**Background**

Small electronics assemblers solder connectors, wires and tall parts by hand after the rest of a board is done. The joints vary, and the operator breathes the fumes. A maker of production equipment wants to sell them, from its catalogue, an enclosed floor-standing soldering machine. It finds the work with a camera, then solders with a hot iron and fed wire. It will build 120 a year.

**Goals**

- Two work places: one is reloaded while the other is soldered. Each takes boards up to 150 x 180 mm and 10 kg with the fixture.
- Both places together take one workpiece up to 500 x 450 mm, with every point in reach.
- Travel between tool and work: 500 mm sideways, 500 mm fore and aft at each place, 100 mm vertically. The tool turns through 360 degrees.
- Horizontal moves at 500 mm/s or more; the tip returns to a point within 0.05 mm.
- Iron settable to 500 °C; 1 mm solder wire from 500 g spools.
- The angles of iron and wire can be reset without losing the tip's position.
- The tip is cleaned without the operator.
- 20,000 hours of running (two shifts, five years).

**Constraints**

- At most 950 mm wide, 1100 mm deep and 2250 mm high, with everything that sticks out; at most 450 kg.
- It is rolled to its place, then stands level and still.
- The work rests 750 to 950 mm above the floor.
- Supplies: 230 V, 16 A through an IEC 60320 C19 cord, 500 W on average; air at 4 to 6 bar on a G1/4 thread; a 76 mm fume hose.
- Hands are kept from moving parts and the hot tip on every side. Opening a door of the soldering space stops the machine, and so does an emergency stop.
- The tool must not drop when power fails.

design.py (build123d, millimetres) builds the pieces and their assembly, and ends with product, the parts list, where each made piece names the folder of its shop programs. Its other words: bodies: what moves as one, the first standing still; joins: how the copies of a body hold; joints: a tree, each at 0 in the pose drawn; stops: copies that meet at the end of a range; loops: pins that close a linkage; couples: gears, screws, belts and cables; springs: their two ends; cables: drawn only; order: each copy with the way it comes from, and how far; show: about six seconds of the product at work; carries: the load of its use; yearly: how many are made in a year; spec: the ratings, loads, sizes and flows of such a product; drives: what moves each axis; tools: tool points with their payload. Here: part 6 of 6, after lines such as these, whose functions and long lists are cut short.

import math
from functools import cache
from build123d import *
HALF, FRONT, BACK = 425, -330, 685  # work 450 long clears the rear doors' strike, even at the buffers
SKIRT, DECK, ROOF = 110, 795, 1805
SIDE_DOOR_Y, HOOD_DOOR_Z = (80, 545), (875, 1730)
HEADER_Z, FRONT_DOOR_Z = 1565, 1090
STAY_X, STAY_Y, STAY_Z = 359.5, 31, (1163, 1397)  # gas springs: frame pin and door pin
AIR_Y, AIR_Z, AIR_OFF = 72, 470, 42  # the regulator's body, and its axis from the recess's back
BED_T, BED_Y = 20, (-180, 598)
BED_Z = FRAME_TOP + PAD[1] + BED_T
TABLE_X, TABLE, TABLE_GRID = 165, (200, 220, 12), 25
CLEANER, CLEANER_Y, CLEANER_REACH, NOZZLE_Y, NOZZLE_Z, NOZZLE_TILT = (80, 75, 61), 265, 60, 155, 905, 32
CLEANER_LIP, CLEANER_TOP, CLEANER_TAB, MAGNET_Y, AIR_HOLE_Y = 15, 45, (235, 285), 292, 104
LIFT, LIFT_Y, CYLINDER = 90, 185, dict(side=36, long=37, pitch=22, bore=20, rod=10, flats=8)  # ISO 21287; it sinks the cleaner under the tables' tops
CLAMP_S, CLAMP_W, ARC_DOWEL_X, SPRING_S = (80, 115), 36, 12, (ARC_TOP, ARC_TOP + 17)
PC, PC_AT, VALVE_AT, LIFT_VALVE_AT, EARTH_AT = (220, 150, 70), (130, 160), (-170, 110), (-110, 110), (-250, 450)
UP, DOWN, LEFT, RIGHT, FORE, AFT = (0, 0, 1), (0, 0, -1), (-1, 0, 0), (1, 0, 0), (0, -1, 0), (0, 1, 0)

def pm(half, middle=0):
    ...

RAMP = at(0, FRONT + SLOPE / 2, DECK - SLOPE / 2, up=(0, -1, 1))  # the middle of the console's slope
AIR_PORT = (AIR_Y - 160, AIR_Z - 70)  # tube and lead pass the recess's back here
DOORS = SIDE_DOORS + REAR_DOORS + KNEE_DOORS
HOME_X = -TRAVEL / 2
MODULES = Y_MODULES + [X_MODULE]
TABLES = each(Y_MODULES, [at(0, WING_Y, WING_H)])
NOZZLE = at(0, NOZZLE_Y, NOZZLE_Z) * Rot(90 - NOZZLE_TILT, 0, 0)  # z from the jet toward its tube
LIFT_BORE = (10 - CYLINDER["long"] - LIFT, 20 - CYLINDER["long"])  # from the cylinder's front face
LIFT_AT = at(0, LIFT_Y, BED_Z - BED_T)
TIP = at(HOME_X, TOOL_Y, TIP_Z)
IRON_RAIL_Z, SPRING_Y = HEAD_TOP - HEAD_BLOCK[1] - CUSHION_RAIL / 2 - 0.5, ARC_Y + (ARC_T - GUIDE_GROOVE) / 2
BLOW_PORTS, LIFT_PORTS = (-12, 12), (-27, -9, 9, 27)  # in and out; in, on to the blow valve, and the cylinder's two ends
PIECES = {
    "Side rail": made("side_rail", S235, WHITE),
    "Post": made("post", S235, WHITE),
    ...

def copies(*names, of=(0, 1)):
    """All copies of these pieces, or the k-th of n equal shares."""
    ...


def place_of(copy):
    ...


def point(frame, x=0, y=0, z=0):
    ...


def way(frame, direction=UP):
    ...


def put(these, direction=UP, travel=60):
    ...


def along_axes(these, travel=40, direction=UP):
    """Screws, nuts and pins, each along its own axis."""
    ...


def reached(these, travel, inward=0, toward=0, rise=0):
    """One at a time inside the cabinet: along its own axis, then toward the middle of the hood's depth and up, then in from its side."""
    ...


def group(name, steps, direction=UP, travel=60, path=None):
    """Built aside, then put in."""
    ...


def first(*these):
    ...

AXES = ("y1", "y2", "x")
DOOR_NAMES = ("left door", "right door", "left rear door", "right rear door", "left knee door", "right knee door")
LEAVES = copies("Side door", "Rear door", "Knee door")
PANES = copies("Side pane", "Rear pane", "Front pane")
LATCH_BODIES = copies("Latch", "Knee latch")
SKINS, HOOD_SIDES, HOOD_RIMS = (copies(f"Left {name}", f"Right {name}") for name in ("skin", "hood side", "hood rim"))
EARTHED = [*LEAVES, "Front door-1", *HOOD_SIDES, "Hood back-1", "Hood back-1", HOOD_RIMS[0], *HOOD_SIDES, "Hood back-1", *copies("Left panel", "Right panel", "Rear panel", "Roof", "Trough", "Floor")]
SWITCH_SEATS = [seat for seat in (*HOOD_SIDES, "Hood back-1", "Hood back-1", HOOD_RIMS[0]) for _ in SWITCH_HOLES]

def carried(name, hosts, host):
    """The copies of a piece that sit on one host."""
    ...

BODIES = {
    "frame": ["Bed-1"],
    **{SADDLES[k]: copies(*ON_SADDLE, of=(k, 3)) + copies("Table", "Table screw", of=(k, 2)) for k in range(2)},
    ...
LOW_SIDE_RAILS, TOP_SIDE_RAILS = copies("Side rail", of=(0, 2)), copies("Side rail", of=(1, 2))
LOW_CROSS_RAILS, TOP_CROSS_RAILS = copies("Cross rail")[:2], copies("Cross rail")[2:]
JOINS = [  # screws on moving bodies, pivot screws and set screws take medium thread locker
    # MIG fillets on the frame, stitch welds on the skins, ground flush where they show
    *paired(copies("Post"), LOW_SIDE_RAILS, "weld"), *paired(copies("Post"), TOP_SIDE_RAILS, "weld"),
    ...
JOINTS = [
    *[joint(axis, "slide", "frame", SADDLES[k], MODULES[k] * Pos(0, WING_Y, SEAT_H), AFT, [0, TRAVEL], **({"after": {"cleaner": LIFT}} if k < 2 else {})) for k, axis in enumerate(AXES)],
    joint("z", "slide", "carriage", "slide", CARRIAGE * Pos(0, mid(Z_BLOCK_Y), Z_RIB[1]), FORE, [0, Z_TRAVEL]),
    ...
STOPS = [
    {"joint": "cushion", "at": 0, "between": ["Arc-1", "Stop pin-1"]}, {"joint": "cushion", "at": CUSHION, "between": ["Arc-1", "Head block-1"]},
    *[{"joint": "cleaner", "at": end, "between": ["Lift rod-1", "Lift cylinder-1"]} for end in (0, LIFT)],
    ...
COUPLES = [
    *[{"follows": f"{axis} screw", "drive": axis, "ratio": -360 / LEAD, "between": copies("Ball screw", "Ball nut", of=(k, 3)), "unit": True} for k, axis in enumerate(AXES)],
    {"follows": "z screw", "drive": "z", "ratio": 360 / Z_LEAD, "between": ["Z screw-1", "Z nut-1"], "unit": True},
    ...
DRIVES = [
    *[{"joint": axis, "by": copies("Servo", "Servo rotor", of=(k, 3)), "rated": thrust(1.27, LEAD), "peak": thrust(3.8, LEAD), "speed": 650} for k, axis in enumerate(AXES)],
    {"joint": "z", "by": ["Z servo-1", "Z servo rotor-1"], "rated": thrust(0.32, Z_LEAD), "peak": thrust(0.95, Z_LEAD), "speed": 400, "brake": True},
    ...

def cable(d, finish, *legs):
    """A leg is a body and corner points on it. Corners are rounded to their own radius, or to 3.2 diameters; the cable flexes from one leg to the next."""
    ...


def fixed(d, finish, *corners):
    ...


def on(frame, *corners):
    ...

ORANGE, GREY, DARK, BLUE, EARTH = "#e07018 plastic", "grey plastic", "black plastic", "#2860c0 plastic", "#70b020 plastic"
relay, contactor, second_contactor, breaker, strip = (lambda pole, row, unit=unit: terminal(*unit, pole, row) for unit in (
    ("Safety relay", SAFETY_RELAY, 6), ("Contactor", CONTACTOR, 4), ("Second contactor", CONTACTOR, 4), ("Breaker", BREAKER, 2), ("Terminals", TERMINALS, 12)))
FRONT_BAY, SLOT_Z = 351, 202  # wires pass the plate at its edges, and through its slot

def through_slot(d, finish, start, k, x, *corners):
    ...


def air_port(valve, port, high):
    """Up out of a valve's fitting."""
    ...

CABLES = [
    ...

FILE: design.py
    through_slot(4, GREY, relay(0, -1), 3, -120, (-120, 250, SLOT_Z), (-295, 20, 300), (-295, AIR_PORT[0] + 7, AIR_PORT[1]), (-360, AIR_PORT[0] + 7, AIR_PORT[1]), (-360, AIR_PORT[0] + 7, AIR_Z - 30)),
    fixed(6, BLUE, (-372, AIR_PORT[0] - 3, AIR_Z - 30), (-372, AIR_PORT[0] - 3, AIR_PORT[1]), (-303, AIR_PORT[0] - 3, AIR_PORT[1]), (-303, LIFT_VALVE_AT[1] + LIFT_PORTS[0], AIR_PORT[1]),
          *air_port(LIFT_VALVE_AT, LIFT_PORTS[0], AIR_PORT[1])[::-1]),
    fixed(6, BLUE, *air_port(LIFT_VALVE_AT, LIFT_PORTS[1], 240), *air_port(VALVE_AT, BLOW_PORTS[0], 240)[::-1]),
    *[fixed(6, BLUE, *air_port(LIFT_VALVE_AT, port, BED_Z - BED_T + z), *on(LIFT_AT, (-65, 0, z), (-CYLINDER["side"] / 2 - 15, 0, z))) for port, z in zip(LIFT_PORTS[:1:-1], LIFT_BORE)],
    cable(6, "white plastic", ("frame", *air_port(VALVE_AT, BLOW_PORTS[1], 440)),  # the tube goes on over the barb
          ("cleaner", (0, AIR_HOLE_Y, 690), point(NOZZLE, 0, 0, (NOZZLE_Y - AIR_HOLE_Y) / math.cos(math.radians(NOZZLE_TILT))), point(NOZZLE, 0, 0, 24))),
]


def module_steps(k):
    """A linear module, built on the bench without its cover."""
    own, frame = lambda *names: copies(*names, of=(k, 3)), MODULES[k]
    up, aft, fore = (way(frame, direction) for direction in (UP, AFT, FORE))
    outer, inner, floating = own("Fixed bearing outer"), own("Fixed bearing inner"), own("Floating bearing outer", "Floating bearing inner")
    drive = [
        *first(*own("Drive housing")), *put([outer[1], inner[1]], fore, 30), *put([outer[0], inner[0]], fore, 30), *put(own("Retainer"), fore, 20),
        *along_axes(own("Retainer screw")),
        *group(f"{AXES[k]} screw and nut", [*first(*own("Ball screw", "Ball nut")), *put(own("Nut bracket"), aft, 600), *along_axes(own("Nut screw"), 70)], fore, 60),
        *put(own("Lock nut"), aft, 90), *put(own("Coupling"), aft, 70), *put(own("Servo", "Servo rotor"), aft, 50), *along_axes(own("Servo screw"), 110),
    ]
    ends, buffers = own("End block"), own("Buffer")
    return [
        *first(*own("Module body")), *along_axes(own("Housing dowel", "End dowel")), *put(own("Rail"), up), *along_axes(own("Rail screw")),
        *put(own("Rail block")[1::2], fore, 220), *put(own("Rail block")[0::2], fore, 120), *put(own("Sensor"), up, 70), *along_axes(own("Sensor screw"), 70),
        *group(f"{AXES[k]} drive", drive, up, 100), *along_axes(own("Housing screw"), 80),
        *put(own("Saddle"), up), *along_axes(own("Block screw", "Bracket screw", "Wing dowel")),  # the nut bracket is tightened last, with the nut run up to the fixed bearings
        *group(f"{AXES[k]} end", [*first(ends[0]), *put(floating, aft, 20), *put(buffers[:2], aft, 20)], fore, 40), *put(own("Circlip"), fore, 20),
        *group(f"{AXES[k]} motor end", [*first(ends[1]), *put(buffers[2:], fore, 20)], aft, 40), *along_axes(own("End screw")),
    ]


def mount_module(k):
    own, frame = lambda *names: copies(*names, of=(k, 3)), MODULES[k]
    return [
        *along_axes(own("Module dowel")), *group(f"{AXES[k]} module", module_steps(k), way(frame), 120), *along_axes(own("Module screw"), 120),
        *put(own("Module cover"), way(frame), 40), *along_axes(own("Cover screw")), *put(own("End cap"), way(frame), 100), *along_axes(own("End cap screw"), 15),
    ]


def from_inside(these, *moves):
    """What goes on a door's inner face; in the hood it is brought through the loading opening and over the bridge."""
    x, y, z = sum(map(Vector, moves), place_of(these[0]).position)
    over = [[0, 0, HEADER_Z + 60 - z], [-x, SIDE_DOOR_Y[0] - y, 0], [0, 0, FRONT_DOOR_Z - HEADER_Z - 140]] if z > DECK else []
    return {"put": these, "path": [*moves, *over]}


def earthing(host):
    return [step for name in ("Earth stud", "Earth lug", "Earth nut") for step in along_axes(carried(name, EARTHED, host), 15)]


def hang_door(k):
    inward = way(DOORS[k])
    own = lambda name: copies(name, of=(k, 6))
    glazed = lambda name: copies(name, of=(k, 5)) if k < 4 else []
    leaf = [
        *first(LEAVES[k]), *put(own("Latch stud") + glazed("Pane stud") + glazed("Actuator stud"), inward, 30), *earthing(LEAVES[k]),
        *(put([PANES[k], *glazed("Door actuator")], inward, 50) + put(glazed("Pane nut") + glazed("Actuator nut"), inward, 40) if k < 4 else []),
    ]
    pivots = lambda name: copies(name, of=(k, 7))
    return [
        *along_axes(pivots("Pivot washer") + pivots("Thin pivot washer"), 10), *group(DOOR_NAMES[k], leaf, way(DOORS[k], DOWN)),
        *[from_inside([screw], way(place_of(screw), (0, 0, 60)), way(DOORS[k], (-40, 0, 50))) for screw in pivots("Pivot screw")],
        from_inside([LATCH_BODIES[k], *own("Latch bolt")], way(DOORS[k], (0, 0, 40))), *[from_inside([nut], way(DOORS[k], (0, 0, 35))) for nut in own("Latch nut")],
    ]


def with_nuts(sheet, nuts):
    return [*first(sheet), *along_axes(nuts, 8)]


OUTWARD = (LEFT, RIGHT)
ON_RAMP, OFF_RAMP = way(RAMP), way(RAMP, DOWN)
BASE_STEPS = [
    *first(*LOW_SIDE_RAILS), *put(LOW_CROSS_RAILS), *put(copies("Post")), *group("floor", with_nuts("Floor-1", copies("Floor nut")), UP, 600), *earthing("Floor-1"),
    *put(TOP_SIDE_RAILS), *put(TOP_CROSS_RAILS), *put(copies("Bed pad")), *put(copies("Front foot plate", "Rear foot plate"), DOWN),
    *group("knee wall", [*with_nuts("Knee wall-1", copies("Knee pivot nut")), *put(copies("Knee strike"), AFT), *[
        step for k in range(2) for step in group(f"slide bracket {k + 1}", with_nuts(f"Slide bracket-{k + 1}", copies("Bracket nut", of=(k, 2))))]], FORE, 300),
    *[step for k in range(2) for step in group(f"skin {k + 1}", with_nuts(SKINS[k], copies("Panel nut", "Hood nut", of=(k, 2))), FORE, 1000)],
    *group("console", with_nuts("Console-1", copies("Control nut")), (0, -1, 1), 250), *group("rear skin", with_nuts("Rear skin-1", copies("Hatch nut")), AFT),
    *[step for k in range(4) for step in group(f"foot {k + 1}", [*first(*copies("Levelling foot", "Foot stud", of=(k, 4))), *put([f"Foot lock nut-{k + 1}"])], DOWN)],
    *put(copies("Castor", "Castor wheel"), DOWN), *along_axes(copies("Castor bolt"), 100),
]
CONTROL_STEPS = [
    *group("control plate", [
        *first("Control plate-1"), *put(copies("Stop disc"), ON_RAMP),
        *put(copies("Button", "White button cap", "Red button cap", "Green button cap", "Stop button", "Stop head"), ON_RAMP), *put(copies("Button nut", "Stop nut"), OFF_RAMP),
    ], ON_RAMP),
    *along_axes(copies("Control screw")), *put(copies("Keypad", "Keypad face"), ON_RAMP), *along_axes(copies("Keypad nut"), 20),
    *along_axes(copies("Cabinet rail"), 20), *along_axes(copies("Cabinet rail screw"), 20),
    *group("drawer", [
        *with_nuts("Drawer tray-1", copies("Tray nut")), *along_axes(["Lead grommet-2"], 10), *put(copies("Drawer front"), FORE), *put(copies("Drawer pull"), FORE), *along_axes(copies("Pull screw"), 15), *along_axes(copies("Pull nut"), 15),
        *along_axes(copies("Drawer rail"), 20, DOWN), *along_axes(copies("Drawer rail screw")), *put(copies("Touch screen", "Keyboard")), *along_axes(copies("Screen screw")),
    ], FORE, 300),
]
ELECTRIC_STEPS = [
    *put(copies("Computer", "Blow valve", "Lift valve", "Earth bar"), UP, 100), *along_axes(copies("Computer screw", "Valve screw", "Earth bar screw"), 80),
    *group("electrical plate", [
        *first("Electrical plate-1"),
        *put(copies("Servo drive", "Stepper driver", "Power supply", "Heat controller", "Mains filter", "Motion controller", "DIN rail", "Duct", "Board post"), AFT),
        *along_axes(copies("Case screw", "DIN rail screw", "Duct screw"), 160), *put(copies("Safety relay", "Contactor", "Breaker", "Terminals", "Interface board"), AFT),
        *along_axes(copies("Board screw")),
    ], path=[[0, 10, 0], [0, 0, 700]]),
    *along_axes(copies("Plate screw", "Plate foot screw"), 20),
    # what goes on the rear skin's inner face comes down in front of its top flange, then back under it
    *put(["Isolator-1"], FORE, 90), *put(copies("Isolator front", "Mains inlet"), AFT), *along_axes(copies("Isolator screw", "Inlet screw")), *along_axes(copies("Inlet nut"), 90), *put(["Inlet boot-1"], FORE, 90),
]
BED_STEPS = [
    *group("bed", [
        *first("Bed-1"), *along_axes(copies("Column dowel", "Bed bush")), *put(copies("Column")), *along_axes(copies("Column bolt", "Beam dowel")),
        *put(copies("Lift cylinder", "Lift rod"), DOWN, 130), *along_axes(copies("Cylinder screw")), *along_axes(["Bonding lug-1"]), *along_axes(["Bonding screw-1"]),
    ], UP, 250),
    *along_axes(copies("Bed bolt")),  # the bed is shimmed flat on its welded pads; the shims aren't drawn
    *along_axes(copies("Deck post"), 80),
    *put(["Middle deck-1"], UP, 200),
    *group("cleaner", [
        *first("Cleaner carrier-1"), *put(copies("Box magnet", "Nozzle post")), *along_axes(copies("Nozzle post screw", "Air jet")), *along_axes(copies("Jet set screw")),
    ]),
    *along_axes(copies("Carrier washer")), *along_axes(copies("Carrier screw")), *group("catch box", [*first("Catch box-1"), *put(copies("Catch cheek"), UP, 110)]),
    *put(copies("Side deck"), UP, 400), *along_axes(copies("Deck grommet"), 10), *along_axes(copies("Deck screw"), 20),
    *mount_module(0), *mount_module(1), *put(copies("Table", "Deck seal")), *along_axes(copies("Table screw")),
    *put(["Beam-1"]), *along_axes(copies("Beam bolt"), 180), *along_axes(["Beam bush-1", "Bonding lug-2"], 80), *along_axes(["Bonding screw-2"]),
    *group("trough", [*first("Trough-1"), *earthing("Trough-1")], AFT), *along_axes(copies("Trough screw")),
    *mount_module(2),
]
Z_DRIVE_STEPS = [
    *first("Z drive block-1"), *put(["Z bearing outer-2", "Z bearing inner-2"], DOWN, 30), *put(["Z bearing outer-1", "Z bearing inner-1"], DOWN, 30),
    *put(["Z retainer-1"], DOWN, 20), *along_axes(copies("Z retainer screw")),
    *group("z screw and nut", [*first("Z screw-1", "Z nut-1"), *put(["Z nut bracket-1"], UP, 140), *along_axes(copies("Z nut screw"), 140), *along_axes(copies("Z buffer"), 15)], DOWN),
    *put(["Z lock nut-1"], UP, 70), *put(["Z coupling-1"]), *put(["Z servo-1", "Z servo rotor-1"]), *along_axes(copies("Z servo screw"), 130),
]
FEEDER_STEPS = [
    *first("Feeder plate-1"), *put(["Feed motor-1", "Feed motor shaft-1"], RIGHT), *along_axes(copies("Feed motor screw")), *put(["Pinion-1"], LEFT), *along_axes(copies("Pinion set screw"), 10),
    *put(copies("Short sleeve"), LEFT),
    *[step for k, wheel in enumerate(copies("Guide wheel", "Scoring wheel")) for step in group(f"feed wheel {k + 1}", [
        *first(wheel), *put([f"Wheel bearing {ring}-{2 * k + 1}" for ring in ("outer", "inner")], RIGHT), *put([f"Long sleeve-{k + 1}"], LEFT),
        *put([f"Wheel bearing {ring}-{2 * k + 2}" for ring in ("outer", "inner")], LEFT)], (LEFT, AFT)[k])],
    *along_axes(copies("Fixed axle", "Sliding axle"), 60), *along_axes(copies("Axle washer")), *along_axes(copies("Axle nut")),
    *group("gap screw", [*first("Gap screw-1"), *along_axes(copies("Gap nut"), 20, DOWN)], AFT, 30),
    *group("outlet", [*first("Outlet block-1"), *put(["Outlet nozzle-1"], DOWN), *put(["Tube fitting-1"], DOWN)], LEFT), *along_axes(copies("Outlet screw")),
    *put(copies("Jam sensor", "Wire sensor", "Spool spindle"), LEFT), *along_axes(copies("Wire sensor screw")), *put(["Spool-1"], LEFT, 70), *along_axes(copies("Spool screw")),
]
R_STEPS = [
    *first("R housing-1"), *put(["R bearing outer-1", "R bearing inner-1"], DOWN), *put(["R bearing outer-2", "R bearing inner-2"]), *put(["R shaft-1"], DOWN, 130),
    *put(["R spacer-1"]), *put(["R motor plate-1"]), *along_axes(copies("R plate screw")), *along_axes(["R sensor-1"]), *along_axes(copies("R sensor screw")),
    *put(["R motor-1", "R motor shaft-1"], DOWN), *along_axes(copies("R motor screw")), *put(["Large pulley-1", "Small pulley-1"]),
    *along_axes(copies("Pulley set screw"), 20), *put(["R lock nut-1"]),
    {"put": ["Belt-1"], "in_place": "wound"},  # slipped over the pulleys with the motor slid inward, then tightened
    *put(["Z slide-1"], AFT), *along_axes(copies("R housing screw")), *put(["Z flag-1"], RIGHT), *along_axes(copies("Z flag screw")),
    *group("feeder", FEEDER_STEPS, FORE, 100), *along_axes(copies("Feeder screw")),
]
CAMERA_STEPS = [
    *first("Camera mount-1"), *put(["Camera-1"], FORE), *along_axes(copies("Camera screw")),
]
ARC_STEPS = [
    *first("Arc-1"),
    *group("iron clamp", [*first("Iron clamp-1"), *along_axes(copies("Arc dowel", of=(0, 2)))], FORE),
    *group("needle holder", [
        *first("Needle holder-1"), *along_axes(copies("Arc dowel", of=(1, 2))), *along_axes(copies("Needle")), *along_axes(copies("Needle washer")), *along_axes(copies("Needle nut")),
    ], FORE),
    *along_axes(copies("Arc washer")), *along_axes(copies("Arc screw")), *put(["Iron-1", "Iron tip-1"], FORE), *put(["Clamp cap-1"], FORE), *along_axes(copies("Clamp screw")),
]
HEAD_STEPS = [
    *first("Head block-1"), *along_axes(copies("Head dowel")), *put(["R flag-1"]), *along_axes(copies("R flag screw")), *put(["Cushion spring-1"], DOWN),
    *group("iron slide", [*first("Iron slide-1"), *along_axes(["Iron rail-1", "Iron block-1"]), *along_axes(copies("Iron rail screw", "Stop pin"))], AFT), *along_axes(copies("Neck screw")),
]
CARRIAGE_STEPS = [
    *group("z base", [
        *first("Z base-1"), *put(copies("Z rail"), FORE), *along_axes(copies("Z rail screw")),
        *along_axes(copies("Z drive dowel", "Z sensor")), *along_axes(copies("Z sensor screw")),
    ], FORE),
    *along_axes(copies("Z base screw"), 60), *put(copies("Z rail block")[0::2], UP, 120), *put(copies("Z rail block")[1::2], UP, 60),
    *group("conduit arm", [*first("Conduit arm-1"), *put(copies("Conduit holder", "Sensor box")), *along_axes(copies("Holder screw"))], UP, 150), *along_axes(copies("Arm screw"), 30),
    *put(copies("Chain fixed end", "Chain moving end"), RIGHT, 80), *along_axes(copies("Chain screw"), 15),
    *group("z drive", Z_DRIVE_STEPS, FORE, 80), *along_axes(copies("Z drive screw"), 60),
    *group("r unit", R_STEPS, FORE), *along_axes(copies("Z block screw", "Z bracket screw"), 20),
    *put(["Sleeve holder-1"], FORE), *along_axes(copies("Sleeve holder screw")),
    *group("camera", CAMERA_STEPS, FORE), *along_axes(copies("Mount screw")), *put(["Lens-1"], DOWN), *put(["Ring light-1"], DOWN), *along_axes(copies("Light set screw")),
    *group("head", HEAD_STEPS, DOWN), *along_axes(copies("Head screw")), *group("arc", ARC_STEPS, FORE), *along_axes(copies("Iron block screw")),
]
HOOD_STEPS = [
    *[step for k in range(2) for step in group(f"hood side {k + 1}", [
        *with_nuts(HOOD_SIDES[k], copies("Side pivot nut", of=(k, 2)) + carried("Switch nut", SWITCH_SEATS, HOOD_SIDES[k])),
        *group(f"hood rim {k + 1}", [
            *first(HOOD_RIMS[k]), *put([f"Stay pad-{k + 1}"], OUTWARD[1 - k]), *along_axes(copies("Rim nut", of=(k, 2)) + carried("Switch nut", SWITCH_SEATS, HOOD_RIMS[k]), 8),
        ], OUTWARD[1 - k]),
        *put([f"Hood strike-{k + 1}"], OUTWARD[1 - k]), *earthing(HOOD_SIDES[k]), *earthing(HOOD_RIMS[k]),
    ], OUTWARD[k], 100)],
    *reached(copies("Hood bolt"), 20, inward=70, toward=30),
    *group("hood back", [
        *with_nuts("Hood back-1", copies("Rear pivot nut") + carried("Switch nut", SWITCH_SEATS, "Hood back-1")), *put(["Hood strike-3"], FORE), *earthing("Hood back-1"),
    ], AFT, 100),
    *along_axes(copies("Hood back screw"), 15),
    *group("roof", [
        *with_nuts("Roof-1", copies("Spigot nut")), *earthing("Roof-1"), *along_axes(["Lead grommet-1"], 10), *put(copies("Lamp base", "Lamp", "Fume spigot")), *along_axes(copies("Lamp screw", "Spigot screw")),
    ], UP, 300),
    *reached(copies("Roof screw"), 70, toward=110, rise=-80), *reached(copies("Door switch"), 40, toward=100), *reached(copies("Door switch screw"), 40, toward=100),
    *along_axes(copies("Pivot washer", "Thin pivot washer", of=(6, 7)), 10),
    *group("front door", [
        *first("Front door-1"), *put(copies("Stay lug") + copies("Pane stud", "Actuator stud", of=(4, 5)), AFT), *earthing("Front door-1"),
        *put(["Handle-1"], FORE), *along_axes(copies("Handle screw")), *put(["Front pane-1", "Door actuator-5"], AFT), *put(copies("Pane nut", "Actuator nut", of=(4, 5)), AFT),
    ], FORE),
    *reached(copies("Pivot screw", of=(6, 7)), 15, toward=120), *reached(copies("Stay washer"), 10, toward=100),
    *[{"put": copies("Stay tube", "Stay rod", of=(k, 2)), "path": [[0, 100, 0]]} for k in range(2)], *reached(copies("Stay pin"), 20, toward=100),
    *[step for k in range(4) for step in hang_door(k)],
    *group("rear panel", [*first("Rear panel-1"), *earthing("Rear panel-1"), *put(copies("Fan"), FORE), *along_axes(copies("Fan screw"))], AFT), *along_axes(copies("Rear panel screw")),
]
PANEL_STEPS = [
    *hang_door(4), *hang_door(5), *reached(copies("Panel spacer"), 10),
    *group("left panel", [
        *with_nuts("Air recess-1", copies("Air unit nut")), *along_axes(copies("Air grommet"), 10), *put(["Left panel-1"], LEFT), *earthing("Left panel-1"),
        *put(["Air unit-1"], LEFT, 110), *along_axes(copies("Air unit screw"), 100),
    ], LEFT, 120),
    *group("right panel", [*first("Right panel-1"), *earthing("Right panel-1")], RIGHT), *reached(copies("Panel screw", "Panel pin"), 60, inward=90, toward=40),
]

product = {
    "name": "Enclosed vision soldering machine",
    "yearly": 120,
    "pieces": PIECES,
    "bodies": BODIES,
    "joins": JOINS,
    "joints": JOINTS,
    "stops": STOPS,
    "loops": [{"between": [f"stay rod {k + 1}", "frame"], "at": [x, STAY_Y, STAY_Z[0]], "axis": RIGHT} for k, x in enumerate(pm(STAY_X))],
    "couples": COUPLES,
    "springs": [{"copy": "Cushion spring-1", "from": ["iron", point(TIP, 0, SPRING_Y, SPRING_S[0])], "to": ["head", point(TIP, 0, SPRING_Y, SPRING_S[1])]}],
    "drives": DRIVES,
    "tools": [{"on": "Iron tip-1", "at": point(TIP), "payload_kg": 0.5}, *[{"on": f"Table-{k + 1}", "at": point(TABLES[k], z=TABLE[2]), "payload_kg": 10} for k in range(2)]],
    "cables": CABLES,
    "order": BASE_STEPS + CONTROL_STEPS + PANEL_STEPS + ELECTRIC_STEPS + BED_STEPS + CARRIAGE_STEPS + HOOD_STEPS,
    "carries": [{"on": [table], "newtons": 100} for table in copies("Table")],
    "show": [
        {"move": {"cleaner": LIFT, "x": 50}, "seconds": 0.45},
        {"move": {"y1": 250}, "seconds": 0.6},
        {"move": {"z": 100}, "seconds": 0.4},
        {"move": {"feed": 60}, "seconds": 0.3},
        {"move": {"z": 50}, "seconds": 0.2},
        {"move": {"x": 170, "y1": 200, "r": 110}, "seconds": 0.55},
        {"move": {"z": 100, "feed": 120}, "seconds": 0.3},
        {"move": {"z": 50}, "seconds": 0.2},
        {"move": {"x": 380, "r": -40, "y1": 0, "y2": 260}, "seconds": 0.75},
        {"move": {"z": 100, "feed": 180}, "seconds": 0.3},
        {"move": {"z": 0}, "seconds": 0.4},
        {"move": {"x": -HOME_X, "r": 0, "y2": 0}, "seconds": 0.6},
        {"move": {"cleaner": 0, "z": 73}, "seconds": 0.45},
        {"move": {"z": 0}, "seconds": 0.3},
        {"move": {"x": 0}, "seconds": 0.6},
    ],
    "spec": {
        "grams": 377000, "size": [2 * HALF, None, None], "volts": 230, "watts": 500, "hot": {"Iron tip-1": 500},
        "flows": [{"of": "air", "bar": 6, "in": point(NOZZLE, z=22), "out": point(NOZZLE, z=-25), "bore": 1.2}],
    },
}
